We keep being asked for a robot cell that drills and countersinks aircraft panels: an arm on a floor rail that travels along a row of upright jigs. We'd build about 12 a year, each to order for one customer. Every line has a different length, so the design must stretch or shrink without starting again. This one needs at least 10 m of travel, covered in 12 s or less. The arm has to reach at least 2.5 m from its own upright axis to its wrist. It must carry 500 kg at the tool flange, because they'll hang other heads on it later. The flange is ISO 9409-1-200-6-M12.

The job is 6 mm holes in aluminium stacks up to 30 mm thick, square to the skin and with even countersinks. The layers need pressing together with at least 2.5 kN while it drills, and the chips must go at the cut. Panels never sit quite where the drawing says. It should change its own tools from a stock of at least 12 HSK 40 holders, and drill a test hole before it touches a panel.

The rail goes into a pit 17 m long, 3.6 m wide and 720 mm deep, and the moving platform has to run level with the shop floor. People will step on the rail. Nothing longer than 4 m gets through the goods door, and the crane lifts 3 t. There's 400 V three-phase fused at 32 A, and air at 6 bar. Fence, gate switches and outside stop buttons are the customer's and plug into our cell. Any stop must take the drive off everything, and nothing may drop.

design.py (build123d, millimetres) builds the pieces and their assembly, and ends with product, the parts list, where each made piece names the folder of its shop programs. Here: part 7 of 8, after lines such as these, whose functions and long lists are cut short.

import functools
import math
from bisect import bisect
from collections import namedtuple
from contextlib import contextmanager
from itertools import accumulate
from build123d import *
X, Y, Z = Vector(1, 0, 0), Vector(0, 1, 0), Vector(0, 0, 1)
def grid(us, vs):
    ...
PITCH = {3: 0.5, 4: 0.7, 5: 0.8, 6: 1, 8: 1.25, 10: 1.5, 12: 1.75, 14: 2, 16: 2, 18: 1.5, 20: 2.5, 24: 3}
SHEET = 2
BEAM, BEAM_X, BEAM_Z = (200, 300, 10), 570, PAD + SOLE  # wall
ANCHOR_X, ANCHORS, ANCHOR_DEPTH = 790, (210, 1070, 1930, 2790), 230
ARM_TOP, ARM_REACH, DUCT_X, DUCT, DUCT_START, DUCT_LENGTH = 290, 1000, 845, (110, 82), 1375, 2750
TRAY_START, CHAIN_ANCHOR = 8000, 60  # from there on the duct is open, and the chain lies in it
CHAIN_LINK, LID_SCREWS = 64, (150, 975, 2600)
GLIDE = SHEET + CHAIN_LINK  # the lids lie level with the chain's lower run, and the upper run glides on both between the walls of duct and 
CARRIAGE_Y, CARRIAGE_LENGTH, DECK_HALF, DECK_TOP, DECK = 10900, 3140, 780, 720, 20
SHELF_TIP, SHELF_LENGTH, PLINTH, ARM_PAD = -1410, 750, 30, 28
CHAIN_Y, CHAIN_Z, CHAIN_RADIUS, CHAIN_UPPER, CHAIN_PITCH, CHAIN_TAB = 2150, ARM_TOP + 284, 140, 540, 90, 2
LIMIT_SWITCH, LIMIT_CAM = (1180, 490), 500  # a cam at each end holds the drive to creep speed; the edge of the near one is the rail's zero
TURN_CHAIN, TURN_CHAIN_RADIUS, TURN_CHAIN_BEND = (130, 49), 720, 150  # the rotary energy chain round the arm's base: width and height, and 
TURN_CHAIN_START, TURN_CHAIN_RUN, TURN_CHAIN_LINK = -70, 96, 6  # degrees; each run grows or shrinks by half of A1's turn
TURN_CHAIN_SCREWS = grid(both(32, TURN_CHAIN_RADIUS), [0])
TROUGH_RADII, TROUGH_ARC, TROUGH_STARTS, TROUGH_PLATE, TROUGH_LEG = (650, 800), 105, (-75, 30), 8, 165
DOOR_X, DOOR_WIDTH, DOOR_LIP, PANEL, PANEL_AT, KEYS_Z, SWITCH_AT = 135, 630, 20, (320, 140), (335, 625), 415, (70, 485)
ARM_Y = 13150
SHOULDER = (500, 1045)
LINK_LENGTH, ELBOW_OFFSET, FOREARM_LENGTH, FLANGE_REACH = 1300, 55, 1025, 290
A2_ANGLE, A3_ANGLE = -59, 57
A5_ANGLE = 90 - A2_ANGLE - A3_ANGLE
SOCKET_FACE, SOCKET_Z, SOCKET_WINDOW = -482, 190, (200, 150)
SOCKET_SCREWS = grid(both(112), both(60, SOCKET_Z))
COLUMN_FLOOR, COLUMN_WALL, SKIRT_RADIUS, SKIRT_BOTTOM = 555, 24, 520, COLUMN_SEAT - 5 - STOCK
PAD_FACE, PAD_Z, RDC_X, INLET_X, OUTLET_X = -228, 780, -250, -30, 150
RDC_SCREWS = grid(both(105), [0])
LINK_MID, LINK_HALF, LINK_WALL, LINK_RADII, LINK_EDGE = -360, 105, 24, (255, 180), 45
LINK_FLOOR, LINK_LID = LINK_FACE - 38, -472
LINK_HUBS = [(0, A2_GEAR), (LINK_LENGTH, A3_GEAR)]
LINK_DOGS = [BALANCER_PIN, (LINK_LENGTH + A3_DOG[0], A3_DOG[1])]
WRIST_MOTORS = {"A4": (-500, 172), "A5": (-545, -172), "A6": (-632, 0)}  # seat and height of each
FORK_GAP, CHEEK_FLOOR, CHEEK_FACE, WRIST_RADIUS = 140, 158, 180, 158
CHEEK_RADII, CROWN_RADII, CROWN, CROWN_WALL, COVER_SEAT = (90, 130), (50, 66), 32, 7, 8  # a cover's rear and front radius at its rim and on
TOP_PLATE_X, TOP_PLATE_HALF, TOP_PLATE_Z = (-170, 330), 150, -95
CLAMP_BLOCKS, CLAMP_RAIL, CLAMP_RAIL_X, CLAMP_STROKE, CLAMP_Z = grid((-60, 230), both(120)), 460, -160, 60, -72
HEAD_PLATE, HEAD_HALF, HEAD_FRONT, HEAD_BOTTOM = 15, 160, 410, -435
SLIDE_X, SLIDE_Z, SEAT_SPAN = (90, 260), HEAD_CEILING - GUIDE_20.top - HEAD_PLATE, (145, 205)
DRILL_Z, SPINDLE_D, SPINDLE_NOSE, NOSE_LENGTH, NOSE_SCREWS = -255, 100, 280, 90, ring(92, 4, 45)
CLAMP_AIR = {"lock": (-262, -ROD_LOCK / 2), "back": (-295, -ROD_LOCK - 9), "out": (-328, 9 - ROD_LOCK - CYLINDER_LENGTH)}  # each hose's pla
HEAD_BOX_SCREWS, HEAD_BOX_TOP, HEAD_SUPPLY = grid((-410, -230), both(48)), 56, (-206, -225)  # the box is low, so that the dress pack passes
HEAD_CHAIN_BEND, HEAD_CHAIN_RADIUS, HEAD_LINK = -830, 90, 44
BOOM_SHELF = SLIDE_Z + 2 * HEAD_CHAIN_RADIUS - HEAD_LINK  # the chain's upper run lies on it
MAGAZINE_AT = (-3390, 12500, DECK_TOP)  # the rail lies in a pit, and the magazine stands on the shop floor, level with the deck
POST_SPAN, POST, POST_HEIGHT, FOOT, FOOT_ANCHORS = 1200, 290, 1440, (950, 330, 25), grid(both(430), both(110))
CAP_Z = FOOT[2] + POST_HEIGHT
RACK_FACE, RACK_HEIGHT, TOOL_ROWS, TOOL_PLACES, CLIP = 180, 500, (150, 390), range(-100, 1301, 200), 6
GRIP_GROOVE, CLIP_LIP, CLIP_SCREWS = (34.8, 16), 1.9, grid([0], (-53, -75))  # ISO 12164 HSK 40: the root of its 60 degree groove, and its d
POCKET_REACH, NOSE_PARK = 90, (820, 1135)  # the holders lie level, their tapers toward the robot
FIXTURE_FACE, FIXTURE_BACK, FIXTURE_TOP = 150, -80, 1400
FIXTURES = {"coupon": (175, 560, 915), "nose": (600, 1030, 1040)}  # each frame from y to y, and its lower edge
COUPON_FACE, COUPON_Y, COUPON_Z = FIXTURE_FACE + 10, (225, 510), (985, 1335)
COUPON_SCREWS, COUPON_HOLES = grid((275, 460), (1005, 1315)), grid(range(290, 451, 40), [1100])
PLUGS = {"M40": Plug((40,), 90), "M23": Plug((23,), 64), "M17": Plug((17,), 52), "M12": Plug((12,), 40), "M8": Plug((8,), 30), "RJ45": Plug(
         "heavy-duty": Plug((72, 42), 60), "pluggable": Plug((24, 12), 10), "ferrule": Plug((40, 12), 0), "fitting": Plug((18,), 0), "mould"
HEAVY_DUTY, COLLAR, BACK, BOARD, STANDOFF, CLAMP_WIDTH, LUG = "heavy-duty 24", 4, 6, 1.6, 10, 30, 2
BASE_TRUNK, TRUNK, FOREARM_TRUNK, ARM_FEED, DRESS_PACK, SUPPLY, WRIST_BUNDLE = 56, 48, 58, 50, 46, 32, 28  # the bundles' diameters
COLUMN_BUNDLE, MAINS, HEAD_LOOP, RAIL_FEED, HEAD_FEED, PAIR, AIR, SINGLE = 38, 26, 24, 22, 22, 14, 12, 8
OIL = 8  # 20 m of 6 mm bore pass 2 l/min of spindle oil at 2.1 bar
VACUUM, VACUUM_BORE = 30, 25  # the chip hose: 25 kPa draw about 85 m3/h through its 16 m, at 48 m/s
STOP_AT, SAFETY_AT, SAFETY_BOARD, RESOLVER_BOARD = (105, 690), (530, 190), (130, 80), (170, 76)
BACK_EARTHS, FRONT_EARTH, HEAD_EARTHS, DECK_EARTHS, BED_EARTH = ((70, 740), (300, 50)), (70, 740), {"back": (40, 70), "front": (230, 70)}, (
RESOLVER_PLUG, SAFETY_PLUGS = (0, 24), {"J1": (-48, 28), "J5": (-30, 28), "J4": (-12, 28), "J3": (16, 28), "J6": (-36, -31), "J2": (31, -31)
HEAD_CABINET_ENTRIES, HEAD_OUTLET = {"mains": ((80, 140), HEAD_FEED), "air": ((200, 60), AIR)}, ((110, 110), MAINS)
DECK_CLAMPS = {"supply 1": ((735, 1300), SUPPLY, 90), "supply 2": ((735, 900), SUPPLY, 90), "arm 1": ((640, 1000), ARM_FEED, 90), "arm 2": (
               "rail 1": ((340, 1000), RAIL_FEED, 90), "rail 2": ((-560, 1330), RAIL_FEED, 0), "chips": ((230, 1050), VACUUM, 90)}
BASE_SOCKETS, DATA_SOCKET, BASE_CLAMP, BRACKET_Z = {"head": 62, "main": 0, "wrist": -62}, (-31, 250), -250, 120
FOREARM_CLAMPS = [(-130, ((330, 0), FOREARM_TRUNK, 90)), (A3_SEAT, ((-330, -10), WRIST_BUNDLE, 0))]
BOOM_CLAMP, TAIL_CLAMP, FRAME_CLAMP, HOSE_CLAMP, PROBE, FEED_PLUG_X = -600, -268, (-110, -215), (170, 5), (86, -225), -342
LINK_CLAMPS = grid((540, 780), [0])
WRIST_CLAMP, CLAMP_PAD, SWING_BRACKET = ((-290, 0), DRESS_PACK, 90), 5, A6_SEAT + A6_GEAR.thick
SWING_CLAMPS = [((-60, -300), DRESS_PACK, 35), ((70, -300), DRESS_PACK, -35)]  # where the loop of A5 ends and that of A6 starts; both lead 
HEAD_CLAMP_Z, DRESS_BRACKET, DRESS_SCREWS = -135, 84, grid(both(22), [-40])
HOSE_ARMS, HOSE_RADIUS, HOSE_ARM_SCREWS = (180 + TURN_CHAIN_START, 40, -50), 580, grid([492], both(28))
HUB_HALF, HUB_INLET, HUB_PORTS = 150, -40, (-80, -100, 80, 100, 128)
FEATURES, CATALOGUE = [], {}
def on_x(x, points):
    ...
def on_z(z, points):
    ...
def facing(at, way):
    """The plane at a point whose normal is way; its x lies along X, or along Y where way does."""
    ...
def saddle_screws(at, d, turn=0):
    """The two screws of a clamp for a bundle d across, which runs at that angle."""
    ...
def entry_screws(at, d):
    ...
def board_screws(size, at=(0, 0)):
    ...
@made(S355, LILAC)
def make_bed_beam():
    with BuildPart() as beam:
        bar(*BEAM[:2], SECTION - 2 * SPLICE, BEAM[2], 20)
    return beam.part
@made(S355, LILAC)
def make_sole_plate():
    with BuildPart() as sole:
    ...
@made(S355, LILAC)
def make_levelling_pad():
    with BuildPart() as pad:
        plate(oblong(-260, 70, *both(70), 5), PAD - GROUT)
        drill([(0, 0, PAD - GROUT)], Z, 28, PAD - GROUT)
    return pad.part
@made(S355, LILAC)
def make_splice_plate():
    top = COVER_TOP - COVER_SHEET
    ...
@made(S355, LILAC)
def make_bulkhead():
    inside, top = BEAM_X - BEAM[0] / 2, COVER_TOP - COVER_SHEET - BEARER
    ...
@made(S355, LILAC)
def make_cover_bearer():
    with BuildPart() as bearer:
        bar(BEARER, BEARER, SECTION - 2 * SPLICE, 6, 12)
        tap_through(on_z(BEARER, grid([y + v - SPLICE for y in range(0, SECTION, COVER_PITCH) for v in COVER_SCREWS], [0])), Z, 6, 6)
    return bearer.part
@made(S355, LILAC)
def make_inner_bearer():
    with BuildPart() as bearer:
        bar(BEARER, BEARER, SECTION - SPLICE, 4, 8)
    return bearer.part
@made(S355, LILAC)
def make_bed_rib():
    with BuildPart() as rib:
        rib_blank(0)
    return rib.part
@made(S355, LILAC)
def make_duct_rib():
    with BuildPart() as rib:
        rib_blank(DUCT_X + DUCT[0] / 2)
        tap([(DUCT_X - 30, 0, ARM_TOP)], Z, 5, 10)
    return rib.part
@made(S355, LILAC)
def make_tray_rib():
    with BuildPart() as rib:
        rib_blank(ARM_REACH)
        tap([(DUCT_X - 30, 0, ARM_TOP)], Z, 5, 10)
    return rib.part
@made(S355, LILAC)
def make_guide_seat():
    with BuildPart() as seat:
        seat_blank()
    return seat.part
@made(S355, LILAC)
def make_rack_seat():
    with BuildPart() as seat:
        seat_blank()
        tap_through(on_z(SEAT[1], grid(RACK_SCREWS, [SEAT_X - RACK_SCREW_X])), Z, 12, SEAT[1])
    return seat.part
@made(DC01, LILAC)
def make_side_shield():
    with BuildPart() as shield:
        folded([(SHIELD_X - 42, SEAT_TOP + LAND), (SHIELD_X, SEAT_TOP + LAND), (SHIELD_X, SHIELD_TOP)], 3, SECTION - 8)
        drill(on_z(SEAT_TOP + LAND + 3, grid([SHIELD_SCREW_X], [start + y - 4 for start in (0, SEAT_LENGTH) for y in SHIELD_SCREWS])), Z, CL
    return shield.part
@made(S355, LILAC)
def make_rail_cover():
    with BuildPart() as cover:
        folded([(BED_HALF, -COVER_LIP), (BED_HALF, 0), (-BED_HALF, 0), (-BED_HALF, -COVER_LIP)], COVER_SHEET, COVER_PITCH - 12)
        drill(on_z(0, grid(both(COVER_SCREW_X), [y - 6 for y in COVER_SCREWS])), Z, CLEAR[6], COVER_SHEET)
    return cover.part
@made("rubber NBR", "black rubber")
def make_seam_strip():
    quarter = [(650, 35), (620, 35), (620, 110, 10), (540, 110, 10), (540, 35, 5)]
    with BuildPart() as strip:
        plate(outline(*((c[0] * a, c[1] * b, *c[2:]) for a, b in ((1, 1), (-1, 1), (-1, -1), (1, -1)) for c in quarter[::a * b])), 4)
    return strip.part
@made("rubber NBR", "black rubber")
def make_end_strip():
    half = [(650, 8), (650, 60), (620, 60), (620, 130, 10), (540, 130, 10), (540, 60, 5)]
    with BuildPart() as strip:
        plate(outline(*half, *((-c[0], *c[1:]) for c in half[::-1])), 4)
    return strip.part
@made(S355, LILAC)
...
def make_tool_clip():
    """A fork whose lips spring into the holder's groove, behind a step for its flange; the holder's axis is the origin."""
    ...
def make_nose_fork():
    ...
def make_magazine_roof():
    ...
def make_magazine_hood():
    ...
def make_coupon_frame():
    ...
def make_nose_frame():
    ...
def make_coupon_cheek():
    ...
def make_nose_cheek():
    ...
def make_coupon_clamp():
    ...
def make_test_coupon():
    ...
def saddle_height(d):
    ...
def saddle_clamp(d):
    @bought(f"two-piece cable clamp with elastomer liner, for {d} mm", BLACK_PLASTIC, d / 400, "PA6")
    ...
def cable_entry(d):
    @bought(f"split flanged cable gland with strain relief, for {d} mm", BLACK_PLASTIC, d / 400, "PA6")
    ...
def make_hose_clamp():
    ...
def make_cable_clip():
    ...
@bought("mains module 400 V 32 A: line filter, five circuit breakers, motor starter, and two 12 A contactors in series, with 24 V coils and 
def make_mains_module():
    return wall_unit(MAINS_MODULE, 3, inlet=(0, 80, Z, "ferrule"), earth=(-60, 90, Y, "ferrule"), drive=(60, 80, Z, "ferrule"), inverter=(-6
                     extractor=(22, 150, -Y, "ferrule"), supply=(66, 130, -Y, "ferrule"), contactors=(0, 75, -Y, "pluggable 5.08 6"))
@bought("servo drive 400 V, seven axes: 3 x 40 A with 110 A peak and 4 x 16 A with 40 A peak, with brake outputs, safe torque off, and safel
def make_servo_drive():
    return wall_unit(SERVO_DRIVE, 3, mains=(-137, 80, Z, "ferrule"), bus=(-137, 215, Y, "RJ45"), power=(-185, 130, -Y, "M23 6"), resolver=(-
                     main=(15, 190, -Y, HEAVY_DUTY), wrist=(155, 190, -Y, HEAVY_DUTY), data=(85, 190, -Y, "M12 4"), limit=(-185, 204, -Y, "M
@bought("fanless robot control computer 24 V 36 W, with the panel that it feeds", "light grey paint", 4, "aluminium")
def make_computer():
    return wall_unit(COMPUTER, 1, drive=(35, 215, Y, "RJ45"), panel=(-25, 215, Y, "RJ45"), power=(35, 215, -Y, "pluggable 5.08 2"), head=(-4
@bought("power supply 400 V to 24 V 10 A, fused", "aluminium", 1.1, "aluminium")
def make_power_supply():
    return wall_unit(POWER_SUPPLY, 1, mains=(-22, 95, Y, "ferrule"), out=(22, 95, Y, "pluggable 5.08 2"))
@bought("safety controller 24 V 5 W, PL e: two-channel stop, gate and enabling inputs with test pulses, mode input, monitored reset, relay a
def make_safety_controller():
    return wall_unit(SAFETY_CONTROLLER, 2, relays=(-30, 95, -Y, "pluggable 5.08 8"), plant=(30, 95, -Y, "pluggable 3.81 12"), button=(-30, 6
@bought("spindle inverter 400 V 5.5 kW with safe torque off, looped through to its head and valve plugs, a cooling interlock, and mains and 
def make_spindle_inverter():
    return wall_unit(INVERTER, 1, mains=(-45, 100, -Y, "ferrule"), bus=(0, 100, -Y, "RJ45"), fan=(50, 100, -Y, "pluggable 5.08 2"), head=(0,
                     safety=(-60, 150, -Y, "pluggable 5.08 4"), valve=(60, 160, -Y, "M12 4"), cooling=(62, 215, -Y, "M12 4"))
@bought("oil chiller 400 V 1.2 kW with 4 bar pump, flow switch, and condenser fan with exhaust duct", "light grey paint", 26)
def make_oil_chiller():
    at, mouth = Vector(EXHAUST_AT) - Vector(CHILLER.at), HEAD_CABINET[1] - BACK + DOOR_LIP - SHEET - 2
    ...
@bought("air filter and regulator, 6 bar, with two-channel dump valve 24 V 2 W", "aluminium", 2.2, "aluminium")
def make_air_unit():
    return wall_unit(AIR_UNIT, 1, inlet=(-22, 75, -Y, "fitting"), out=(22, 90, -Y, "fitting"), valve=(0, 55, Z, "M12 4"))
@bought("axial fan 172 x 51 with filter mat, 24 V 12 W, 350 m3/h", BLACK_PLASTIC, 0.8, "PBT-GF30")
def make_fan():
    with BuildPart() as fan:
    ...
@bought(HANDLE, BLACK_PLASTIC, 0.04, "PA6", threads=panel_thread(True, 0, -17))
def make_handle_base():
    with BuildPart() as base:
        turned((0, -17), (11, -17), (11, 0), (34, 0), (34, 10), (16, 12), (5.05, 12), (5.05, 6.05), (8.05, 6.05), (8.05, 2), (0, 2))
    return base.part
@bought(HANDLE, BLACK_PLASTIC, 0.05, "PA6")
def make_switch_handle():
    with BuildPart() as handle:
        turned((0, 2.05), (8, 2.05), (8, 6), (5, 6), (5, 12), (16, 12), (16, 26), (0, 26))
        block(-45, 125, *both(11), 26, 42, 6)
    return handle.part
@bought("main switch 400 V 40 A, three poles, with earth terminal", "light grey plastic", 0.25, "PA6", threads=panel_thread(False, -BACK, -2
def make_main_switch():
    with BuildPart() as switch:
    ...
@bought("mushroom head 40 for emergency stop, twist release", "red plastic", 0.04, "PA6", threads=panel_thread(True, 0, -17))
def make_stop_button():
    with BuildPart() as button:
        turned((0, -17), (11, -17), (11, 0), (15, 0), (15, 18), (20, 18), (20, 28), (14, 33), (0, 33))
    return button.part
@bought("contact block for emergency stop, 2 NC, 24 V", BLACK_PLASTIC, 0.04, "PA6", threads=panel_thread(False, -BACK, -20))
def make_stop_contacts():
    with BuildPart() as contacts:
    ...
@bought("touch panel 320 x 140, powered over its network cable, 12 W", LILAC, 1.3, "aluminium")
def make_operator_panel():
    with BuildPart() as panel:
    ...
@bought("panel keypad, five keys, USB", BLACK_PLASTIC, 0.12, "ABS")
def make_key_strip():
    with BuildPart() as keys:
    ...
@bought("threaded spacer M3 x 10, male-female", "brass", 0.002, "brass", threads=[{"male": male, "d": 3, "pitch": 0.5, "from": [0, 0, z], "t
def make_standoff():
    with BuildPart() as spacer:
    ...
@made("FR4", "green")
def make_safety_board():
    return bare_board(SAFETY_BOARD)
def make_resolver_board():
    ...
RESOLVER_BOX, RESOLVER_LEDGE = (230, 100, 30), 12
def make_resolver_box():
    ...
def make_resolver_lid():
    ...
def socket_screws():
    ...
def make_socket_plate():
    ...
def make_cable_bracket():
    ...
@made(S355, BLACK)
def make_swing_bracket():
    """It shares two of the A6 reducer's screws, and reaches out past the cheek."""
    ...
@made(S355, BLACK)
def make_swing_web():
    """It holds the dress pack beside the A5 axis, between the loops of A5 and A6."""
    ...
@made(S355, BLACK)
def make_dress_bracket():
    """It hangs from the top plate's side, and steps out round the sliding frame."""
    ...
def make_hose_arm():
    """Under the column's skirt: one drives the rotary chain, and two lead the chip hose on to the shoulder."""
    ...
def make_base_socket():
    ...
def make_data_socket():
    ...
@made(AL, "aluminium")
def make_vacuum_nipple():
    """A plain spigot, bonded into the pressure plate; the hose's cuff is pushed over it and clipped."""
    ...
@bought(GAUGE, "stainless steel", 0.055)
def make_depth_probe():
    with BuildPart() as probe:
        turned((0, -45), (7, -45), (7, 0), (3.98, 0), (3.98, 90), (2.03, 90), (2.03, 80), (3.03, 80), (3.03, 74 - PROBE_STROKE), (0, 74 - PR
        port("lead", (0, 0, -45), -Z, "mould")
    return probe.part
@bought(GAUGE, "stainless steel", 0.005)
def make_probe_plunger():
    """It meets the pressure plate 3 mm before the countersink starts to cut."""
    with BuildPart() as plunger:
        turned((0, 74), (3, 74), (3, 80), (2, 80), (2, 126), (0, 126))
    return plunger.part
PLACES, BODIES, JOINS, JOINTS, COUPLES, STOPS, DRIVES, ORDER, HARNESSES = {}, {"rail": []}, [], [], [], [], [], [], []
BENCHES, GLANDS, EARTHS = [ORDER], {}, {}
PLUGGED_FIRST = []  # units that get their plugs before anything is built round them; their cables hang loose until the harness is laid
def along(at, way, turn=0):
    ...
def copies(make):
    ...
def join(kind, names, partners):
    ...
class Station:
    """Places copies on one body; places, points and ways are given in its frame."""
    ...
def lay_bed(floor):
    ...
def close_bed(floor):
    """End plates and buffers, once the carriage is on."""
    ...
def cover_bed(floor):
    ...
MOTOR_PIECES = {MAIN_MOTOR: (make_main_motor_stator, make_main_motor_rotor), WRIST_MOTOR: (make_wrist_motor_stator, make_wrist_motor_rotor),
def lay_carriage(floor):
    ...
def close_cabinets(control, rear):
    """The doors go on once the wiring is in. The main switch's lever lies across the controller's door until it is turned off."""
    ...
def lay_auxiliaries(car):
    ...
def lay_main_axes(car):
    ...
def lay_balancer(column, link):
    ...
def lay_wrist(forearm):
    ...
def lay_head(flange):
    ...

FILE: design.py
def lay_magazine(floor):
    stand, posts = floor.at(Pos(MAGAZINE_AT)), []
    rack = stand.at(Pos(0, 0, CAP_Z + 25))
    pockets, park = on_x(RACK_FACE + 120 + POCKET_REACH, grid(TOOL_PLACES, [CAP_Z + 25 + z for z in TOOL_ROWS])), (FIXTURE_FACE + POCKET_REACH, *NOSE_PARK)
    with stand.aside("magazine", Z, 600):
        for y, make in ((0, make_near_post), (POST_SPAN, make_magazine_post)):
            with stand.aside(make.title.lower(), Y, 600):
                foot = stand.put(make_magazine_foot, Pos(0, y, 0))
                posts += stand.put(make, Pos(POST / 2, y, FOOT[2]) * Rot(0, -90, 0), weld=foot)
                join("weld", stand.put(make_post_gusset, *(Pos(0, y, FOOT[2]) * Rot(0, 0, turn) for turn in (0, 180)), travel=1600, weld=foot), posts[-1:])
            if not y:
                beams = stand.put(make_magazine_beam, *(Pos(0, POST / 2, z) * Rot(0, 0, 90) for z in (90, CAP_Z - 200)), way=X)
            join("weld", beams, posts[-1:])
        cap = stand.put(make_magazine_cap, Pos(0, 0, CAP_Z))
        join("weld", posts, cap)
        for (near, far, bottom), cheek_, make in zip(FIXTURES.values(), (make_coupon_cheek, make_nose_cheek), (make_coupon_frame, make_nose_frame)):
            cheeks = stand.put(cheek_, Pos(0, near + 15, 0), Pos(0, far - 15, 0), way=X, weld=beams[1:])
            join("weld", cheeks, stand.put(make, way=X))
        stand.put(make_clip_post, Pos(park), way=X, weld=copies(make_nose_frame))
        board = rack.put(make_tool_board, weld=cap)
        join("weld", rack.put(make_rack_brace, *(Pos(0, y, 0) for y in (-140, POST_SPAN / 2, POST_SPAN + 140)), way=-X, weld=cap), board)
        join("weld", copies(make_rack_brace)[:2], rack.put(make_magazine_roof))
        bars = rack.put(make_clip_bar, *(Pos(RACK_FACE + 60, -150, z - 100) * Rot(0, 0, 90) for z in TOOL_ROWS), way=X, weld=board)
        stand.put(make_clip_post, *map(Pos, pockets), way=X, weld=bars)
        for y, way in ((-150, -Y), (POST_SPAN + 150, Y)):
            rack.put(make_clip_bar_end, *(along((RACK_FACE + 60, y, z - 70), way) for z in TOOL_ROWS), way=way, weld=bars)
    stand.put(make_magazine_anchor, *(Pos(x, y + span, FOOT[2]) for x, y in FOOT_ANCHORS for span in (0, POST_SPAN)))
    stand.put(make_test_coupon, way=X)
    stand.put(make_coupon_clamp, *(Pos(0, y, z) for y, z in COUPON_SCREWS), way=X)
    stand.screws(on_x(COUPON_FACE + 25, COUPON_SCREWS), X, 8, 50)
    # Tool change: the robot lowers the nose into its fork and backs off the magnets. At full feed the spindle's face is then flush with the pressure plate;
    #   it sets its tool down in an empty clip, releases it by air, takes the next by its taper, and fetches the nose again. It reaches both rows with the head on its side (A4 at 90).
    seat = Plane(pocket_place())
    clips = stand.put(make_tool_clip, *map(pocket_place, pockets), way=seat.z_dir, travel=100)
    stand.put(make_nose_fork, pocket_place(park), way=seat.z_dir, travel=100)
    spots = [pocket_place(at) * Pos(*p, CLIP) for at in (*pockets, park) for p in CLIP_SCREWS]
    stand.put(make_clip_washer, *spots, way=seat.z_dir, travel=100)
    stand.screws([(spot * Pos(0, 0, 1.6)).position for spot in spots], seat.z_dir, 6, 20, "Button screw")
    stand.put(make_tool, *(pocket_place(at) * along((0, 0, GRIP_GROOVE[1] + CLIP_LIP / 2), -Z) for at in pockets), way=seat.y_dir, travel=40, then=[seat.z_dir * 200], snap=clips)
    rack.put(make_magazine_hood, Pos(0, -170, RACK_HEIGHT))
    rack.screws(on_z(RACK_HEIGHT + 3, grid([RACK_FACE - 10], (0, POST_SPAN / 2, POST_SPAN))), Z, 8, 16)


# ---------------------------------------------------------------- wiring, all

Node = namedtuple("Node", "key at way reach")  # a run starts reach away from at, along way or against it
PHASES, RESOLVER, BUS = ("U", "V", "W", "PE"), ("EXC", "GND", "SIN", "REF", "COS", "REF"), ("+24V", "GND", "A", "B")
MAINS_NETS, COLOURS = ("L1", "L2", "L3", "PE"), ("brown", "black", "grey", "blue", "white", "red", "pink", "violet", "orange", "yellow", "green", "turquoise")
TORQUE_OFF, DRIVE_LOGIC = ("STO1", "GND", "STO2", "GND"), ("+24V", "GND", "STO1", "STO2", "FAST1", "FAST2")
RELAY_LINK, BUTTON_LOOP = ("SAFE", "GND", "COIL1", "COIL2", "PULSE", "CHECK", *DRIVE_LOGIC[4:]), ("TEST1", "BUTTON1", "TEST2", "BUTTON2")
CONTACTOR_LINK = ("COIL3", "GND", "COIL4", "GND", "PULSE2", "CHECK2")
PLANT_SIGNALS = (*(f"{net}{channel}" for net in ("TEST", "STOP", "GATE", "ENABLE") for channel in (1, 2)), "AUTO", "TEACH", "SAFE", "RESET")
SPINDLE_SIGNALS = ("+24V", "GND", "CLAMPED", "RELEASED", "PTC1", "PTC2")


def resolver_nets(axis):
    return [f"{net}_{axis}" if net in ("SIN", "COS") else net for net in RESOLVER]

def place_of(copy):
    title, number = copy.rsplit("-", 1)
    CATALOGUE[title]()
    return Station("", PLACES[title][int(number) - 1]), CATALOGUE[title].features


def fit_clamp(face, at, d, turn=0, travel=20):
    """A clamp on the station's XY plane."""
    clamp, top = face.put(saddle_clamp(d), Pos(*at) * Rot(0, 0, turn), travel=travel)[0], saddle_height(d)
    face.screws(on_z(top, saddle_screws(at, d, turn)), Z, 6, top + 10)
    return clamp


def fit_chain(ends, halves, d):
    """A chain is one, and rolls; it is drawn as two stiff halves, one on each body"""
    ORDER.append({"put": [copy for end, half in zip(ends, halves) for copy in end.lay(half)], "in_place": "threaded"})
    return [fit_clamp(end.at(Pos(0, 0, CHAIN_TAB)), (0, 0), d) for end in ends]


def fit_entry(face, d):
    gland = face.put(cable_entry(d), travel=20)[0]
    face.screws(on_z(8, entry_screws((0, 0), d)), Z, 6, 16)
    return gland


def fit_socket_plate(base):
    with base.aside("socket plate", -X, 400):
        panel = base.put(make_socket_plate)
        base.put(make_cable_bracket, way=X, weld=panel)
        fit_clamp(base.at(Pos(0, 0, BRACKET_Z + 8)), (BASE_CLAMP, 0), BASE_TRUNK)
        base.put(make_base_socket, *(along((SOCKET_FACE - 6, y, SOCKET_Z - 12), -X, 90) for y in BASE_SOCKETS.values()), way=-X, travel=60)
        base.screws(on_x(SOCKET_FACE - 10, socket_screws()), -X, 4, 10)
        base.put(make_data_socket, along((SOCKET_FACE - 6, *DATA_SOCKET), -X), way=-X, travel=60)
    base.screws(on_x(SOCKET_FACE - 6, SOCKET_SCREWS), -X, 8, 20)


def bent(points, radius):
    """The length of a line whose corners are rounded, and the points that it is led through."""
    legs = [b - a for a, b in zip(points, points[1:])]
    length, through = sum(leg.length for leg in legs), []
    for k, (corner, before, after) in enumerate(zip(points[1:], legs, legs[1:])):
        half = math.radians(before.get_angle(after)) / 2 + 1e-6
        back = min(radius * math.tan(half), before.length / (1 + (k > 0)), after.length / (1 + (k < len(legs) - 2)))
        r, a, b = back / math.tan(half), before.normalized(), after.normalized()
        length -= 2 * (back - r * half)
        through.append(corner + (b - a) * r * (1 / math.cos(half) - 1) / (2 * math.sin(half)))
    return length, [[round(v, 1) for v in point] for point in through]


class Harness:
    def __init__(self, name, **more):
        self.entry, self.pins = {"name": name, "ends": {}, "holds": {}, "runs": [], "cables": [], **more}, {}
        HARNESSES.append(self.entry)

    def node(self, kind, line, at, way, reach):
        key = f"{kind[0]}{len(self.entry[kind]) + 1}"
        self.entry[kind][key] = line
        return Node(key, Vector(at), Vector(way), reach)

    def end(self, copy, name):
        place, features = place_of(copy)
        socket = next(f for f in features if f.kind == "port" and f.size[0] == name)
        by = socket.size[1]
        line = {"on": copy, "by": by, "at": place.point(socket.at), "out": place.way(socket.way), "row": place.way(facing(socket.at, socket.way).x_dir)}
        line |= {"pitch": 10} if by == "ferrule" else {"amps": 70, "mm2": 16} if by == HEAVY_DUTY else {}
        line |= {"fitted_in_place": by != "USB-C", "keyed": "coded and labelled"} if PLUGS[by.split()[0]].stands else {}
        line |= {"after": copy} if copy in PLUGGED_FIRST else {}
        return self.node("ends", line, line["at"], line["out"], PLUGS[by.split()[0]].stands)

    def board(self, copy, ref, at, reach):
        place = place_of(copy)[0]
        return self.node("ends", {"board": copy, "ref": ref, "out": place.way(Z), "keyed": "coded and labelled", "fitted_in_place": True}, place.point((*at, BOARD)), place.way(Z), reach)

    def earth(self, name, out):
        """The ring terminal under an earth screw; out is in the product's frame."""
        screw = EARTHS[name]
        place = place_of(screw)[0]
        line = {"on": screw, "by": "ring M6", "at": place.point((0, 0, -LUG)), "out": list(out), "row": place.way(Z), "after": screw}
        return self.node("ends", line, line["at"], out, 11)

    def hold(self, copy):
        place, features = place_of(copy)
        line = {"by": copy, "at": place.point(features[-1].at), "along": place.way(features[-1].way)}
        return self.node("holds", line, line["at"], line["along"], features[-1].depth / 2)

    def fork(self, station, at, way, taped_to=None):
        """A breakout, loose or taped down."""
        line = {"at": station.point(at), "along": station.way(way), **({"by": "tape", "on": taped_to} if taped_to else {"body": station.body})}
        return self.node("holds", line, line["at"], line["along"], 0)

    def run(self, first, station, corners, last, radius=80, slack=0, **more):
        """From one node to the next, round corners that are given in the station's frame."""
        points = [first.at, *(Vector(station.point(p)) for p in corners), last.at]
        for node, k, toward in ((first, 0, points[1]), (last, -1, points[-2])):
            points[k] = node.at + node.way * (node.reach if node.key[0] == "e" else math.copysign(node.reach, node.way.dot(toward - node.at)))
        length, through = bent(points, radius)
        length += sum(node.reach for node in (first, last) if node.key[0] == "h")
        self.entry["runs"].append({"via": [first.key, round(1.006 * length + slack, 1), *through, last.key], **more})

    def cable(self, kind, first, last, nets=(), amps=0.1, **more):
        """Its cores take the next free pins at both ends."""
        cores = []
        for net, colour in zip(nets, COLOURS):
            self.pins |= {node.key: self.pins.get(node.key, 0) + 1 for node in (first, last)}
            cores.append([net, str(self.pins[first.key]), str(self.pins[last.key]), "green-yellow" if net == "PE" else colour, 0 if net == "PE" else 1 if "brake" in net else amps])
        self.entry["cables"].append({"kind": kind, "from": first.key, "to": last.key, **({"cores": cores} if cores else {}), **more})

    def network(self, first, last):
        self.cable("Cat6 robot cable", first, last, d=6.5)

    def hose(self, d, first, last):
        self.cable(f"PU hose {d}x{round(0.7 * d)}", first, last, d=d)

    def motor(self, axis, source, plug, kind, amps):
        nets = [net if net == "PE" else f"{axis} {net}" for net in (*PHASES, "brake+", "brake-")]
        if kind == MOTOR_CABLES["main"][0]:  # single cores, which bend and twist twice as far as one cable of that section
            for net in nets[:4]:
                self.cable(f"{kind} {'' if net == 'PE' else 'screened '}robot cable", source, plug, [net], amps)
            self.cable("2x0.5 robot cable", source, plug, nets[4:])
        else:
            self.cable(f"{kind} screened robot cable", source, plug, nets[:int(kind[0])], amps)

    def resolver(self, axis, source, plug):
        self.cable("6x0.25 screened robot cable", source, plug, resolver_nets(axis))

    def head_services(self, source, plug):
        self.motor("Spindle", source, plug, "4x2.5", 8)
        self.cable("6x1 robot cable", source, plug, (*MAINS_NETS, "+24V", "GND"), 2)
        self.cable("2x0.5 screened robot cable", source, plug, TORQUE_OFF[::2])
        self.network(source, plug)


ARM_MOTORS = {"A1": ("Main motor stator-1", "main"), "A2": ("Main motor stator-2", "main"), "A3": ("Main motor stator-3", "main"),
              "A4": ("Wrist motor stator-2", "wrist"), "A5": ("Wrist motor stator-3", "wrist"), "A6": ("Wrist motor stator-4", "wrist")}
MOTOR_CABLES = {"main": ("1x16", 33), "wrist": ("6x2.5", 10)}
CHIP_HOSE = f"black PU hose {VACUUM}x{VACUUM_BORE}"


def link_up(name, first, station, corners, last, kind, nets=(), amps=0.1, after="Main switch-1", radius=60, **more):
    """A harness of one cable; an end is a copy and its port, or a connector of the safety board."""
    loom = Harness(name, after=after)
    a, b = (loom.board("Safety board-1", end, SAFETY_PLUGS[end], 22) if end in SAFETY_PLUGS else loom.end(*end) for end in (first, last))
    loom.run(a, station, corners, b, radius)
    loom.cable(kind, a, b, nets, amps, **more)


def wire_cabinets(control, door, rear):
    module, drive_, computer, supply, low = "Mains module-1", "Servo drive-1", "Computer-1", "Power supply-1", ("+24V", "GND")
    safety = "Safety controller-1"
    link_up("Switched mains", ("Main switch-1", "out"), control, [(70, 58, 640), (130, 200, 620)], (module, "inlet"), "4x10 cable", MAINS_NETS, 32, radius=90)
    link_up("Drive mains", (module, "drive"), control, [(190, 110, 620), (468, 110, 620)], (drive_, "mains"), "4x6 cable", MAINS_NETS, 25, radius=90)
    link_up("Supply mains", (module, "supply"), control, [(190, 365, 340), (268, 400, 260)], (supply, "mains"), "4x1 cable", MAINS_NETS, 1)
    link_up("24 V", (supply, "out"), control, [(312, 400, 250), (482, 380, 218)], "J1", "2x1.5 cable", ("VIN", "GND"), 10)
    link_up("Fan", "J5", control, [(500, 410, 218), (500, 410, 305), (440, 464, 305)], ("Fan-2", "lead"), "2x0.25 cable", ("FAN", "GND"), 0.5)
    link_up("Head cabinet fan", ("Spindle inverter-1", "fan"), rear, [(175, 364, 465), (160, 434, 465)], ("Fan-1", "lead"), "2x0.25 cable", low, 0.5)
    link_up("Computer power", "J4", control, [(518, 365, 218), (345, 280, 330)], (computer, "power"), "2x1.5 cable", low, 1.5)
    link_up("Drive logic", "J3", control, [(546, 305, 218)], (drive_, "logic"), "6x1.5 cable", DRIVE_LOGIC, 7)
    link_up("Stop relays", (safety, "relays"), control, [(630, 399, 200), (561, 385, 159)], "J2", "8x0.5 cable", RELAY_LINK, 0.6, radius=35)
    link_up("Contactors", (safety, "contactors"), control, [(690, 459, 408), (430, 459, 402), (240, 420, 395), (130, 419, 370)], (module, "contactors"), "6x0.5 cable", CONTACTOR_LINK, radius=35)
    link_up("Stop button", (safety, "button"), control, [(630, 434, 405), (540, 434, 390), (470, 175, 340), (470, 175, STOP_AT[1]), (STOP_AT[0], 175, STOP_AT[1])], ("Stop contacts-1", "contacts"), "4x0.5 cable", BUTTON_LOOP)
    link_up("Flow switch", ("Spindle inverter-1", "cooling"), rear, [(187, 249, 435), (285, 249, 435)], ("Oil chiller-1", "switch"), "2x0.5 cable", ("+24V", "FLOW"))
    link_up("Dump valve", ("Spindle inverter-1", "valve"), rear, [(185, 305, 470), (350, 280, 440), (350, 280, 385)], ("Air unit-1", "valve"), "4x0.34 cable", TORQUE_OFF)
    link_up("Drive bus", (computer, "drive"), control, [(345, 280, 740), (468, 280, 740)], (drive_, "bus"), "Cat6", d=6)
    panel = "Operator panel-1"
    loom = Harness("Panel", after="Main switch-1")
    source, plug = loom.end(computer, "panel"), loom.end(panel, "network")
    roof, frame, leaf, far = (loom.hold(copy) for copy in copies(make_cable_clip))
    loom.run(source, control, [(285, 280, 808)], roof, 70)
    loom.run(roof, control, [(560, 205, 806), (755, 26, 790)], frame, 70)
    loom.run(frame, control, [(753, 28, 600), (700, 135, 475), (710, 4, 350)], leaf, 120)
    loom.run(leaf, door, [(575, 170, -4), (130, 250, -4)], far, 70)
    loom.run(far, door, [(130, 540, -4), (150, 660, -120), (225, 660, -120)], plug, 70)
    loom.network(source, plug)
    for k, way in enumerate((-1, 1)):
        corners = [(PANEL_AT[0] + 70 * way, PANEL_AT[1] - 40, -105), (PANEL_AT[0] + 100 * way, KEYS_Z, -105)]
        link_up(f"Keys {k + 1}", (panel, f"keys {k + 1}"), door, corners, (f"Key strip-{k + 1}", "lead"), "USB cable", after="Key strip-2", d=4)


def wire_earths(floor, car, control):
    """Bed, carriage, and each cabinet's back and case have their own earth; the arm and the head get theirs with the motor cables."""
    def bond(name, ends, station, *ways):
        """From the first end to each of the others."""
        loom = Harness(name, after="Main switch-1", wires=[])
        first, *others = (loom.earth(*end) if end[0] in EARTHS else loom.end(*end) for end in ends)
        for k, (last, corners) in enumerate(zip(others, ways)):
            loom.run(first, station, corners, last, 35)
            loom.entry["wires"].append(["PE", f"{first.key}.{k + 1}", f"{last.key}.1", "10 mm2 green-yellow"])

    near, side, far = (x for x, y in DECK_EARTHS)
    low = DECK_TOP + 5
    bond("Bed earth", [("Feed box-1", "earth"), ("bed", X)], floor, [(DUCT_X, BED_EARTH[1], BEAM_Z + 5)])
    bond("Controller earth", [("Mains module-1", "earth"), ("controller back", Z), ("controller case", Z)], control, [(70, 404, 800), (70, 489, 800)], [(70, 404, 800), (70, 11, 800)])
    bond("Carriage earth", [("controller outside", -X), ("deck 1", -Y)], car, [(near, 546, 800), (near, 546, low)])
    bond("Head cabinet earth", [("head cabinet back", -Z), ("deck 2", Y)], car, [(side, 735, low)])
    bond("Head case earth", [("head cabinet case", -Z), ("deck 3", -Y)], car, [(far, 1215, low)])


def wire_carriage(floor, car, base, control, rear):
    deck = {name: fit_clamp(car.at(Pos(0, 0, DECK_TOP)), *clamp, travel=70) for name, clamp in DECK_CLAMPS.items()}
    out, into = GLANDS["controller"], GLANDS["head cabinet"]
    outlet = fit_entry(rear.at(along((HEAD_OUTLET[0][0], 0, HEAD_OUTLET[0][1]), -Y)), HEAD_OUTLET[1])
    tray = floor.at(Pos(DUCT_X, TRAY_START + CHAIN_ANCHOR, ARM_TOP + SHEET) * Rot(0, 0, 90))
    tray.put(make_chain_anchor)
    floor.screws([(DUCT_X, y, ARM_TOP) for x, y in anchor_screws(TRAY_START + CHAIN_ANCHOR)], -Z, 6, 10, "Button screw")
    ends = tray.at(Pos(0, 0, 10)), car.at(Pos(DUCT_X, CHAIN_Y + 130, CHAIN_Z + 8) * Rot(0, 0, 90))
    fixed, moving = fit_chain(ends, (make_energy_chain, make_energy_chain_moving_end), SUPPLY)
    drive_, low = "Servo drive-1", DECK_TOP + 22

    loom = Harness("Supply", after=moving)
    mains, network, air, stops = (loom.end("Feed box-1", name) for name in ("mains", "network", "air", "stops"))
    safety = loom.end("Safety controller-1", "plant")
    switch, computer, regulator = loom.end("Main switch-1", "inlet"), loom.end("Computer-1", "network"), loom.end("Air unit-1", "inlet")
    anchor_, bracket, first, second, wall, back = (loom.hold(copy) for copy in (fixed, moving, deck["supply 1"], deck["supply 2"], out["supply"], into["air"]))
    fork = loom.fork(floor, (DUCT_X, DUCT_START + 80, ARM_TOP + 24), Y)
    for end in (mains, network, air, stops):
        loom.run(end, floor, [], fork, slack=3)
    loom.run(fork, floor, [], anchor_, slack=-30, **{"in": "Cable duct-1"})
    bend = CHAIN_Y + 130 + CHAIN_UPPER + CHAIN_RADIUS
    loom.run(anchor_, car, [(DUCT_X, bend, car.local(node.at).Z) for node in (anchor_, bracket)], bracket, CHAIN_RADIUS, -38, chain=True)
    loom.run(bracket, car, [(DUCT_X, 2050, car.local(bracket.at).Z), (DUCT_X, 1750, low + 20), (735, 1480, low)], first, 200, cover="ties")
    loom.run(first, car, [], second, cover="ties")
    loom.run(second, car, [(735, 790, low), (715, 680, 860)], wall, 120)
    loom.run(second, car, [(735, 680, low), (450, 620, low), (-130, 620, 780)], back)
    loom.run(back, rear, [(200, 390, 60), (328, 390, 130)], regulator)
    loom.run(wall, control, [(795, 150, 110), (400, 100, 30), (70, 58, 110)], switch, 120)
    loom.run(wall, control, [(795, 230, 110), (310, 230, 110), (310, 280, 300)], computer)
    loom.run(wall, control, [(795, 380, 110), (690, 399, 175)], safety)
    loom.cable("12x0.5 chain cable", stops, safety, PLANT_SIGNALS)
    loom.cable("4x10 chain cable", mains, switch, MAINS_NETS, 32)
    loom.network(network, computer)
    loom.hose(AIR, air, regulator)
    starts = range(DUCT_START, TRAY_START, DUCT_LENGTH)
    for y in starts:
        floor.put(make_short_duct_lid if y == starts[-1] else make_duct_lid, Pos(DUCT_X, y, ARM_TOP), travel=140)
    floor.screws(on_x(DUCT_X + DUCT[0] / 2, grid([start + y for start in starts for y in LID_SCREWS if start + y < TRAY_START], [ARM_TOP + GLIDE - 20])), X, 4, 6, "Button screw")

    loom = Harness("Extractor", after=moving)
    source, wall, plug = loom.end("Mains module-1", "extractor"), loom.hold(out["extractor"]), loom.end("Extractor-1", "mains")
    loom.run(source, control, [(145, 345, 350), (170, 375, 250)], wall)
    loom.run(wall, car, [(90, 630, 1000)], plug)
    loom.cable("4x1.5 cable", source, plug, MAINS_NETS, 8)

    loom = Harness("Head cabinet", after=moving)
    wall, back = loom.hold(out["head"]), loom.hold(into["mains"])
    loom.run(wall, car, [], back)
    for source, way_out, target, way_in, kind, amps in ((("Mains module-1", "inverter"), [(70, 345, 110)], ("Spindle inverter-1", "mains"), [(80, 365, 140)], "4x2.5 cable", 10),
                                                        (("Mains module-1", "chiller"), [(115, 345, 260), (70, 365, 110)], ("Oil chiller-1", "mains"), [(80, 325, 140), (365, 190, 420)], "4x1 cable", 3),
                                                        (("Computer-1", "head"), [(270, 280, 300), (70, 320, 110)], ("Spindle inverter-1", "bus"), [(80, 390, 140), (125, 365, 400)], "Cat6", 0)):
        first, last = loom.end(*source), loom.end(*target)
        loom.run(first, control, way_out, wall)
        loom.run(back, rear, way_in, last)
        loom.cable(kind, first, last, MAINS_NETS, amps) if amps else loom.network(first, last)
    first, last = loom.board("Safety board-1", "J6", SAFETY_PLUGS["J6"], 22), loom.end("Spindle inverter-1", "safety")
    loom.run(first, control, [(494, 290, 159), (70, 290, 130)], wall)
    loom.run(back, rear, [(80, 340, 140), (65, 314, 400)], last)
    loom.cable("4x0.5 cable", first, last, TORQUE_OFF, 0.2)

    loom = Harness("Rail motor", after=moving)
    wall, first, second = (loom.hold(copy) for copy in (out["rail"], deck["rail 1"], deck["rail 2"]))
    sources, plugs = ([loom.end(copy, name) for name in ("power", "resolver")] for copy in (drive_, "Wrist motor stator-1"))
    for source, plug in zip(sources, plugs):
        loom.run(source, control, [(420, 365, 110)], wall)
        loom.run(second, car, [(-690, 1330, low), (-690, 1540, low + 20), (plug.at.X, car.local(plug.at).Y, low + 30)], plug)
    loom.run(wall, car, [(340, 700, 860), (340, 860, low)], first, 150)
    loom.run(first, car, [(340, 1330, low - 8)], second, 150)
    loom.motor("Rail", sources[0], plugs[0], *MOTOR_CABLES["wrist"])
    loom.resolver("RAIL", sources[1], plugs[1])
    source, switch = loom.end(drive_, "limit"), loom.end("Limit switch-1", "lead")
    loom.run(source, control, [(420, 290, 300), (420, 365, 110)], wall)
    loom.run(second, car, [(-680, 1330, low), (-830, LIMIT_SWITCH[0], low + 10), (-830, *LIMIT_SWITCH)], switch, 60)
    loom.cable("4x0.25 robot cable", source, switch, ("+24V", "GND", "LIMIT1", "LIMIT2"))

    loom = Harness("Arm feed", after=moving)
    wall, first, second = (loom.hold(copy) for copy in (out["arm"], deck["arm 1"], deck["arm 2"]))
    loom.run(wall, car, [(610, 680, 860), (640, 880, low)], first, 250, cover="braid")
    loom.run(first, car, [(640, 1420, low)], second, 260, cover="braid")
    ends = {}
    for name, socket in (("main", "Base socket-2"), ("wrist", "Base socket-3"), ("data", "Data socket-1")):
        source, plug = ends[name] = loom.end(drive_, name), loom.end(socket, "outside")
        loom.run(source, car, [(source.at.X, 345, 1040), (610, 345, 860)], wall, 120, cover="ties")
        x, y, z = car.local(plug.at)
        loom.run(second, car, [(200, 1420, low), (x, 1620, 800), (x, 1640, z)] if name == "data" else [(x + 60, 1420, low), (x, 1500, z)], plug, 130, cover="ties")
    for axis, (stator, group) in ARM_MOTORS.items():
        loom.motor(axis, *ends[group], *MOTOR_CABLES[group])
    loom.cable("4x0.25 screened robot cable", *ends["data"], BUS, 0.3)

    loom = Harness("Head feed", after=moving)
    wall = loom.hold(outlet)
    inverter, plug = loom.end("Spindle inverter-1", "head"), loom.end("Base socket-1", "outside")
    loom.run(inverter, rear, [(125, 260, 110)], wall, 150, cover="ties")
    loom.head_services(inverter, plug)
    for copy, name, corner, d in (("Oil chiller-1", "flow", (265, 205, 330), OIL), ("Oil chiller-1", "back", (305, 205, 300), OIL), ("Air unit-1", "out", (372, 375, 110), 8)):
        source = loom.end(copy, name)
        loom.run(source, rear, [corner, (110, 150, 110)], wall)
        loom.hose(d, source, plug)
    loom.run(wall, car, [car.local(wall.at) + Y * 130, car.local(plug.at) - Y * 180], plug, 250, cover="braid")
    return deck


def wire_arm(base, column, link, forearm):
    clamps = [copies(saddle_clamp(BASE_TRUNK))[0], fit_entry(column.at(along((OUTLET_X, PAD_FACE, PAD_Z), -Y)), BASE_TRUNK), *(fit_entry(link.at(along((x, LINK_LID - 8, 0), -Y)), TRUNK) for x, gear in LINK_HUBS),
              *(fit_clamp(forearm.at(along((0, face, 0), -Y)), *clamp) for face, clamp in FOREARM_CLAMPS),
              fit_entry(column.at(along((INLET_X, PAD_FACE, PAD_Z), -Y)), COLUMN_BUNDLE)]
    box = column.at(along((RDC_X, PAD_FACE, PAD_Z), -Y))
    box.put(make_resolver_box, travel=60)
    box.put(make_resolver_board, Pos(0, 0, RESOLVER_LEDGE), travel=60)
    box.screws(on_z(RESOLVER_LEDGE + BOARD, board_screws(RESOLVER_BOARD)), Z, 3, 6)
    box.put(make_resolver_lid, Pos(0, 0, RESOLVER_BOX[2]), travel=60)
    box.screws(on_z(RESOLVER_BOX[2] + 3, RDC_SCREWS), Z, 6, 45)

    loom = Harness("Arm")
    foot, outlet, shoulder, elbow, side, tail, inlet = (loom.hold(copy) for copy in clamps)
    sockets = {name: loom.end(copy, "inside") for name, copy in zip((*BASE_SOCKETS, "data"), copies(make_base_socket) + copies(make_data_socket))}
    board, head = loom.board("Resolver board-1", "J1", RESOLVER_PLUG, 45), loom.end("Head box-1", "supply")
    for socket in sockets.values():
        loom.run(socket, base, [], foot, slack=4, cover="ties")
    fork = loom.fork(column, (OUTLET_X, PAD_FACE - 60, PAD_Z), Y)
    # A1: the cables lie loose in a loop round the axis, which winds and unwinds, before they rise through the reducer
    loop = [(-110, 0, 150), (-60, 330, 70), (330, 330, 70), (330, -340, 70), (0, -370, 90), (0, 0, 110), (0, 0, 620)]
    loom.run(foot, column, [*(column.local(base.point(p)) for p in loop), (OUTLET_X - 20, 80, PAD_Z + 90), (OUTLET_X, -100, PAD_Z)], outlet, 220)
    loom.run(outlet, column, [], fork, cover="braid")
    loom.run(fork, column, [(OUTLET_X, -378, PAD_Z), (RDC_X, -378, PAD_Z + 24)], board, cover="ties")
    loom.run(fork, column, [(OUTLET_X, -378, PAD_Z), (INLET_X, -378, PAD_Z)], inlet, 90, cover="ties")
    loom.run(fork, column, [(OUTLET_X, -760, PAD_Z), (SHOULDER[0], -760, SHOULDER[1])], shoulder, 230, cover="braid")
    loom.run(shoulder, link, [(0, -335, 0), (LINK_DOGS[1][0] - 100, -325, 75), (LINK_LENGTH, -325, 20)], elbow, 160, cover="braid")
    loom.run(elbow, forearm, [(0, -720, ELBOW_OFFSET), (340, -720, 210), (330, -170, 210)], side, 190, cover="braid")
    under = loom.fork(forearm, (-40, -165, -172), X)
    loom.run(side, forearm, [(330, -170, -175)], under, 150, cover="braid")
    loom.run(under, forearm, [(-140, -175, -172), (-220, -182, -10)], tail, 150, cover="braid")
    inward = (INLET_X, -110, PAD_Z)
    ways = {"A1": (inlet, column, lambda p: [inward, (INLET_X, -110, 640), (p.X, -110, 640), (p.X, p.Y, 760)]),
            "A2": (inlet, column, lambda p: [inward, (230, 170, 910), (p.X, 190, p.Z - 30)]),
            "A3": (under, forearm, lambda p: [(-130, -150, -180), (-110, 60, -205), (p.X, 330, p.Z)]),
            **dict.fromkeys(WRIST_MOTORS, (tail, forearm, lambda p: [(-450, -175, -10), (p.X + 135, -125, p.Z)]))}
    for axis, (stator, group) in ARM_MOTORS.items():
        start, station, corners = ways[axis]
        power, resolver = loom.end(stator, "power"), loom.end(stator, "resolver")
        for plug, cover in ((power, {"cover": "braid"} if group == "main" else {}), (resolver, {})):
            loom.run(start, station, corners(station.local(plug.at)), plug, **cover)
        loom.motor(axis, sockets[group], power, *MOTOR_CABLES[group])
        loom.resolver(axis, board, resolver)
    loom.cable("4x0.25 screened robot cable", sockets["data"], board, BUS, 0.3)
    loom.head_services(sockets["head"], head)
    for d in (OIL, OIL, 8):
        loom.hose(d, sockets["head"], head)
    return loom, side, head


def wire_head(top, frame, slide):
    box, side = "Head box-1", HEAD_HALF + HEAD_PLATE
    loom = Harness("Head loop")
    ends = top.at(Pos(BOOM_CLAMP, 0, BOOM_SHELF) * Rot(0, 0, 180)), slide.at(along((TAIL_CLAMP, 0, SLIDE_Z), -Z, 180))
    boom, tail = map(loom.hold, fit_chain(ends, (make_head_chain, make_head_chain_moving_end), HEAD_LOOP))
    source, inputs, probe, sensors = loom.end(box, "spindle"), loom.end(box, "signals"), loom.end("Depth probe-1", "lead"), loom.end("Spindle body-1", "signals")
    loom.run(source, top, [], boom, slack=6)
    loom.run(inputs, top, [], boom, slack=10)
    loom.run(boom, top, [(HEAD_CHAIN_BEND - HEAD_CHAIN_RADIUS, 0, top.local(node.at).Z) for node in (boom, tail)], tail, HEAD_CHAIN_RADIUS, -6, chain=True)
    loom.run(tail, slide, [(-190, 0, SLIDE_Z - HEAD_CHAIN.middle), (-60, *PROBE)], probe, slack=3)
    loom.run(tail, slide, [], sensors, slack=5)
    loom.cable("4x0.25 robot cable", inputs, probe, BUS)
    loom.cable("6x0.25 screened robot cable", inputs, sensors, SPINDLE_SIGNALS)
    for name in ("power", "oil in", "oil out", "air"):
        plug = loom.end("Spindle body-1", name)
        loom.run(tail, slide, [], plug, slack=2)
        loom.motor("Spindle", source, plug, "4x1.5", 8) if name == "power" else loom.hose(6 if name == "air" else OIL, source, plug)

    loom = Harness("Head frame")
    sources, clamp = [loom.end(box, name) for name in ("feed", "resolver", "hub")], loom.hold(fit_clamp(frame.at(along((FRAME_CLAMP[0], -HEAD_HALF, FRAME_CLAMP[1]), Y)), (0, 0), PAIR))
    power, resolver, hub = loom.end("Feed motor stator-1", "power"), loom.end("Feed motor stator-1", "resolver"), loom.end("Sensor hub-1", "bus")
    fork = loom.fork(top, (FEED_PLUG_X, -238, 30), Vector(0, -3, -1).normalized())
    for source in sources:
        loom.run(source, top, [], fork, slack=2)
    loom.run(fork, top, [(FEED_PLUG_X, -330, 0), (-430, -270, -160), (-330, -145, -215)], clamp, 110, cover="braid")
    for plug, y in ((power, -133), (resolver, -97)):
        loom.run(clamp, frame, [(-30, -145, -215), (-10, y, -376)], plug)
    tape = loom.fork(frame, (175, HUB_INLET, HEAD_BOTTOM + HEAD_PLATE + 3), X, "Head tie-1")
    loom.run(clamp, frame, [(-30, -145, -215), (-10, HUB_INLET, HEAD_BOTTOM + HEAD_PLATE + 5)], tape)
    loom.run(tape, frame, [], hub, slack=1)
    loom.motor("Feed", sources[0], power, "6x0.75", 2)
    loom.resolver("FEED", sources[1], resolver)
    loom.cable("4x0.25 screened robot cable", sources[2], hub, BUS, 0.8)

    for name, (x, z) in CLAMP_AIR.items():
        link_up(f"Clamp air {name}", (box, name), top, [(x, -185, 16), (TOP_PLATE_X[0] - 20 + z, -185, CLAMP_Z)], ("Clamp cylinder-1", name), "PU hose 6x4", after="Head box-1", d=6)
    for k, (sensor_, y) in enumerate(zip(copies(make_laser_sensor) + copies(make_camera), HUB_PORTS)):
        corners = on_x(HEAD_FRONT + 38, [(0.8 * y, -245), (y, -270)]) if abs(y) == 100 else []
        link_up(f"Sensor {k + 1}", (sensor_, "lead"), frame, corners, ("Sensor hub-1", f"sensor {k + 1}"), "4x0.14 cable", BUS, after="Head box-1")


def lay_chip_hose(loom, side, deck, car, column, link, forearm):
    """From the extractor to the rotary chain, which takes it round A1, and from there up the link arm to the forearm's clamp, where it joins the dress pack."""
    lower = car.at(Pos(0, ARM_Y - CARRIAGE_Y, DECK_TOP + TROUGH_LEG + TROUGH_PLATE) * Rot(0, 0, TURN_CHAIN_START))
    arms = [column.at(Rot(0, 0, turn)) for turn in HOSE_ARMS]
    for arm in arms:
        arm.put(make_hose_arm, way=X, travel=200)
        arm.screws(on_z(SKIRT_BOTTOM - 8, HOSE_ARM_SCREWS), -Z, 8, 20)
    upper = arms[0].at(Pos(0, 0, SKIRT_BOTTOM - 8))
    # The chain is one, and rolls; it is drawn as two stiff halves
    halves = lower.lay(make_rotary_chain) + upper.lay(make_rotary_chain_moving_end)
    ORDER.append({"put": halves, "in_place": "threaded"})
    for bracket, up in ((lower, 1), (upper, -1)):
        bracket.screws(on_z(up * CHAIN_TAB, TURN_CHAIN_SCREWS), Z * up, 6, 12)

    feed = Harness("Chip hose")
    extractor, clamp, fixed = feed.end("Extractor-1", "vacuum"), feed.hold(deck["chips"]), feed.end(halves[0], "hose")
    x, y, z = car.local(clamp.at)
    feed.run(extractor, car, [(x - 60, 630, DECK_TOP + 420), (x, y - 260, z)], clamp, 220)
    feed.run(clamp, car, [(x, y + 130, z), car.local(fixed.at + fixed.way * 130)], fixed, 200)
    feed.cable(CHIP_HOSE, extractor, fixed, d=VACUUM)

    source, outside = loom.end(halves[1], "hose"), LINK_MID - LINK_HALF - saddle_height(VACUUM) / 2
    front, outlet = (loom.hold(fit_clamp(arm.at(along((HOSE_RADIUS, 0, SKIRT_BOTTOM - 8), -Z)), (0, 0), VACUUM, 90)) for arm in arms[1:])
    low, high = (loom.hold(fit_clamp(link.at(along((0, LINK_MID - LINK_HALF, 0), -Y)), at, VACUUM)) for at in LINK_CLAMPS)
    top = column.local(front.at).Z
    round_axis = lambda *places: [Vector(radius, 0, top).rotate(Axis.Z, turn) for radius, turn in places]
    loom.run(source, column, round_axis((TURN_CHAIN_RADIUS + 10, HOSE_ARMS[0] - 10), (HOSE_RADIUS + 20, HOSE_ARMS[1] + 15)), front, HOSE_RADIUS)
    loom.run(front, column, round_axis(*((HOSE_RADIUS + 20, turn) for turn in range(HOSE_ARMS[1] - 15, HOSE_ARMS[2], -30))), outlet, HOSE_RADIUS)
    loom.run(outlet, column, [(60, -707, top), (46, -900, 760), (SHOULDER[0], -860, SHOULDER[1]), column.local(link.point((260, outside, 0)))], low, 260)
    loom.run(low, link, [], high)
    loom.run(high, forearm, [forearm.local(link.point((LINK_LENGTH - 300, outside, 0))), (20, -700, 0), (380, -640, 230), (335, -170, 230)], side, 230)
    return source


def lay_dress_pack(loom, side, head, suction, forearm, wrist, swing, top, frame):
    """The head's cables and hoses cross the wrist in one sleeve that is clamped to every link, so that each axis has a loop of its own, cut for its whole range.
    The loops of A4 and A6 wind once round the forearm and the flange, either way; that of A5 folds beside the cheek."""
    frame.put(make_hose_clamp, Pos(*HOSE_CLAMP, HEAD_BOTTOM + HEAD_PLATE), way=-X, travel=60)
    frame.screws(on_z(HEAD_BOTTOM, saddle_screws(HOSE_CLAMP, VACUUM)), -Z, 6, HEAD_PLATE + saddle_height(VACUUM))
    clamps = [fit_clamp(wrist.at(along((0, -CHEEK_FACE - CROWN - CLAMP_PAD, 0), -Y)), *WRIST_CLAMP), *(fit_clamp(swing.at(Pos(0, 0, 5)), *clamp) for clamp in SWING_CLAMPS),
              fit_clamp(top.at(along((0, -HEAD_HALF - HEAD_PLATE - 15, 0), -Y)), (0, HEAD_CLAMP_Z), DRESS_PACK, 90), *copies(make_hose_clamp)]
    cheek_, hub, neck, relief, guide = map(loom.hold, clamps)
    nose = loom.end("Vacuum nipple-1", "hose")
    loom.run(side, forearm, [(330, -165, -160), (340, -850, -200), (730, -850, -200), (735, -247, -160)], cheek_, 180, cover="braid")
    loom.run(cheek_, wrist, [(-290, -247, 170), (-280, -655, 200), (25, -655, 200), (40, -375, 165)], hub, 140, cover="braid")
    loom.run(hub, swing, [(5, -254, 35)], neck, 92, -2, cover="braid")
    loom.run(neck, top, [(35, -365, 128), (-200, -970, 210), (-260, -970, -130), (0, -220, -25)], relief, 190, cover="braid")
    loom.run(relief, top, [(0, -220, -280), (*HEAD_SUPPLY, -280)], head, 100, cover="braid")
    loom.run(relief, top, [(0, -220, -440), (-60, HOSE_CLAMP[1], -420)], guide, 120)
    loom.run(guide, frame, [], nose, slack=1)
    loom.cable(CHIP_HOSE, suction, nose, d=VACUUM)


def at_coupon(hole, gap):
    """The axes that hold the nose square to the coupon, flange down, that far from one of its holes."""
    out = -MAGAZINE_AT[0] - COUPON_FACE - gap - NOSE_LENGTH - HEAD_FRONT - 20 - SHOULDER[0]
    up = MAGAZINE_AT[2] + hole[1] - DRILL_Z + FLANGE_REACH - DECK_TOP - ARM_PAD - SHOULDER[1]
    span, reach = math.hypot(out, up), math.hypot(FOREARM_LENGTH, ELBOW_OFFSET)
    a2 = -math.degrees(math.atan2(up, out) + math.acos((LINK_LENGTH ** 2 + span ** 2 - reach ** 2) / (2 * LINK_LENGTH * span)))
    a3 = math.degrees(math.acos((span ** 2 - LINK_LENGTH ** 2 - reach ** 2) / (2 * LINK_LENGTH * reach)) - math.atan2(ELBOW_OFFSET, FOREARM_LENGTH))
    return {"rail": MAGAZINE_AT[1] + hole[0] - ARM_Y, "A1": 0, "A2": a2 - A2_ANGLE, "A3": a3 - A3_ANGLE, "A4": 0, "A5": 90 - a2 - a3 - A5_ANGLE, "A6": 0}


def placed(name):
    return [place * CATALOGUE[name]() for place in PLACES[name]]


def entry(make):
    """A piece's line in the product; a bought unit lists its tapped holes."""
    if "bought" not in make.entry:
        return {"folder": make.folder, **make.entry}
    taps = [{"male": False, "d": f.size, "pitch": PITCH[f.size], "from": list(f.at), "to": list(f.at - f.way * f.depth)} for f in make.features if f.kind.startswith("tap")]
    return {**({"threads": taps} if taps else {}), **make.entry}


if __name__ == "__main__":
    floor = Station("rail", Pos(0, 0, ANCHOR_DEPTH))  # z = 0 is the bottom of the anchor holes
    lay_bed(floor)

    cover_bed(floor)
    car = lay_carriage(floor)
    close_bed(floor)
    base, column, link, forearm = lay_main_axes(car)
    balancer_loop = lay_balancer(column, link)
    wrist, swing, flange = lay_wrist(forearm)
    top, frame, slide = lay_head(flange)
    control, rear = lay_auxiliaries(car)
    deck = wire_carriage(floor, car, base, control, rear)
    wire_earths(floor, car, control)
    wire_cabinets(control, close_cabinets(control, rear), rear)
    loom, side, head = wire_arm(base, column, link, forearm)
    wire_head(top, frame, slide)
    lay_dress_pack(loom, side, head, lay_chip_hose(loom, side, deck, car, column, link, forearm), forearm, wrist, swing, top, frame)
    lay_magazine(floor)

    assembly = Compound(children=[
        *placed("Levelling pad"),  # Levelling pad
        *placed("Sole plate"),  # Sole plate
        *placed("Bed beam"),  # Bed beam
        *placed("Duct rib"),  # Duct rib
        *placed("Guide seat"),  # Guide seat
        *placed("Set screw M20x40"),  # Set screw M20x40
        *placed("Bulkhead"),  # Bulkhead
        *placed("Splice plate"),  # Splice plate
        *placed("Bed rib"),  # Bed rib
        *placed("Rack seat"),  # Rack seat
        *placed("Cover bearer"),  # Cover bearer
        *placed("Inner bearer"),  # Inner bearer
        *placed("Dowel pin"),  # Dowel pin
        *placed("Bolt M20x65"),  # Bolt M20x65
        *placed("Splice nut"),  # Splice nut
        *placed("Tray rib"),  # Tray rib
        *placed("Screw M6x8"),  # Screw M6x8
        *placed("Floor anchor"),  # Floor anchor
        *placed("Outrigger foot"),  # Outrigger foot
        *placed("Outrigger post"),  # Outrigger post
        *placed("Outrigger gusset"),  # Outrigger gusset
        *placed("Outrigger anchor"),  # Outrigger anchor
        *placed("Bolt M20x200"),  # Bolt M20x200
        *placed("Guide rail"),  # Guide rail
        *placed("Screw M14x45"),  # Screw M14x45
        *placed("Rack"),  # Rack
        *placed("Screw M12x55"),  # Screw M12x55
        *placed("Side shield"),  # Side shield
        *placed("Limit cam"),  # Limit cam
        *placed("Button screw M6x12"),  # Button screw M6x12
        *placed("Rail cover"),  # Rail cover
        *placed("Button screw M6x10"),  # Button screw M6x10
        *placed("Seam strip"),  # Seam strip
        *placed("End strip"),  # End strip
        *placed("Cable duct"),  # Cable duct
        *placed("Chain tray"),  # Chain tray
        *placed("Feed box"),  # Feed box
        *placed("Button screw M5x10"),  # Button screw M5x10
        *placed("Deck"),  # Deck
        *placed("Cross rib"),  # Cross rib
        *placed("Carriage side"),  # Carriage side
        *placed("Side rib"),  # Side rib
        *placed("End beam"),  # End beam
        *placed("Lifting boss"),  # Lifting boss
        *placed("Beam rib"),  # Beam rib
        *placed("Carriage ledge"),  # Carriage ledge
        *placed("Block riser"),  # Block riser
        *placed("Shelf"),  # Shelf
        *placed("Shelf bracket"),  # Shelf bracket
        *placed("Plinth bar"),  # Plinth bar
        *placed("Arm pad"),  # Arm pad
        *placed("Drive plate"),  # Drive plate
        *placed("Mesh lug"),  # Mesh lug
        *placed("Chain bracket"),  # Chain bracket
        *placed("Trough leg"),  # Trough leg
        *placed("Trough floor"),  # Trough floor
        *placed("Trough rim"),  # Trough rim
        *placed("Guide block"),  # Guide block
        *placed("Screw M12x40"),  # Screw M12x40
        *placed("Grease brush"),  # Grease brush
        *placed("Gearbox case"),  # Gearbox case
        *placed("Gearbox output"),  # Gearbox output
        *placed("Gearbox input"),  # Gearbox input
        *placed("Pinion"),  # Pinion
        *placed("Pin washer"),  # Pin washer
        *placed("Screw M12x25"),  # Screw M12x25
        *placed("Screw M10x35"),  # Screw M10x35
        *placed("Lubricator"),  # Lubricator
        *placed("Limit switch"),  # Limit switch
        *placed("Wrist motor stator"),  # Wrist motor stator
        *placed("Wrist motor rotor"),  # Wrist motor rotor
        *placed("Screw M10x30"),  # Screw M10x30
        *placed("End plate"),  # End plate
        *placed("Buffer post"),  # Buffer post
        *placed("End buffer"),  # End buffer
        *placed("Bolt M20x45"),  # Bolt M20x45
        *placed("Rotating column"),  # Rotating column
        *placed("Long stop pin"),  # Long stop pin
        *placed("Stop sleeve"),  # Stop sleeve
        *placed("A1 reducer case"),  # A1 reducer case
        *placed("A1 reducer output"),  # A1 reducer output
        *placed("A1 reducer input"),  # A1 reducer input
        *placed("Drag ring"),  # Drag ring
        *placed("Screw M20x180"),  # Screw M20x180
        *placed("Base"),  # Base
        *placed("Drag pin"),  # Drag pin
        *placed("Screw M16x60"),  # Screw M16x60
        *placed("Socket plate"),  # Socket plate
        *placed("Cable bracket"),  # Cable bracket
        *placed("Cable clamp 56 mm"),  # Cable clamp 56 mm
        *placed("Screw M6x80"),  # Screw M6x80
        *placed("Base socket"),  # Base socket
        *placed("Screw M4x10"),  # Screw M4x10
        *placed("Data socket"),  # Data socket
        *placed("Screw M8x20"),  # Screw M8x20
        *placed("Bolt M24x65"),  # Bolt M24x65
        *placed("Main motor stator"),  # Main motor stator
        *placed("Main motor rotor"),  # Main motor rotor
        *placed("Screw M12x35"),  # Screw M12x35
        *placed("A2 reducer case"),  # A2 reducer case
        *placed("A2 reducer output"),  # A2 reducer output
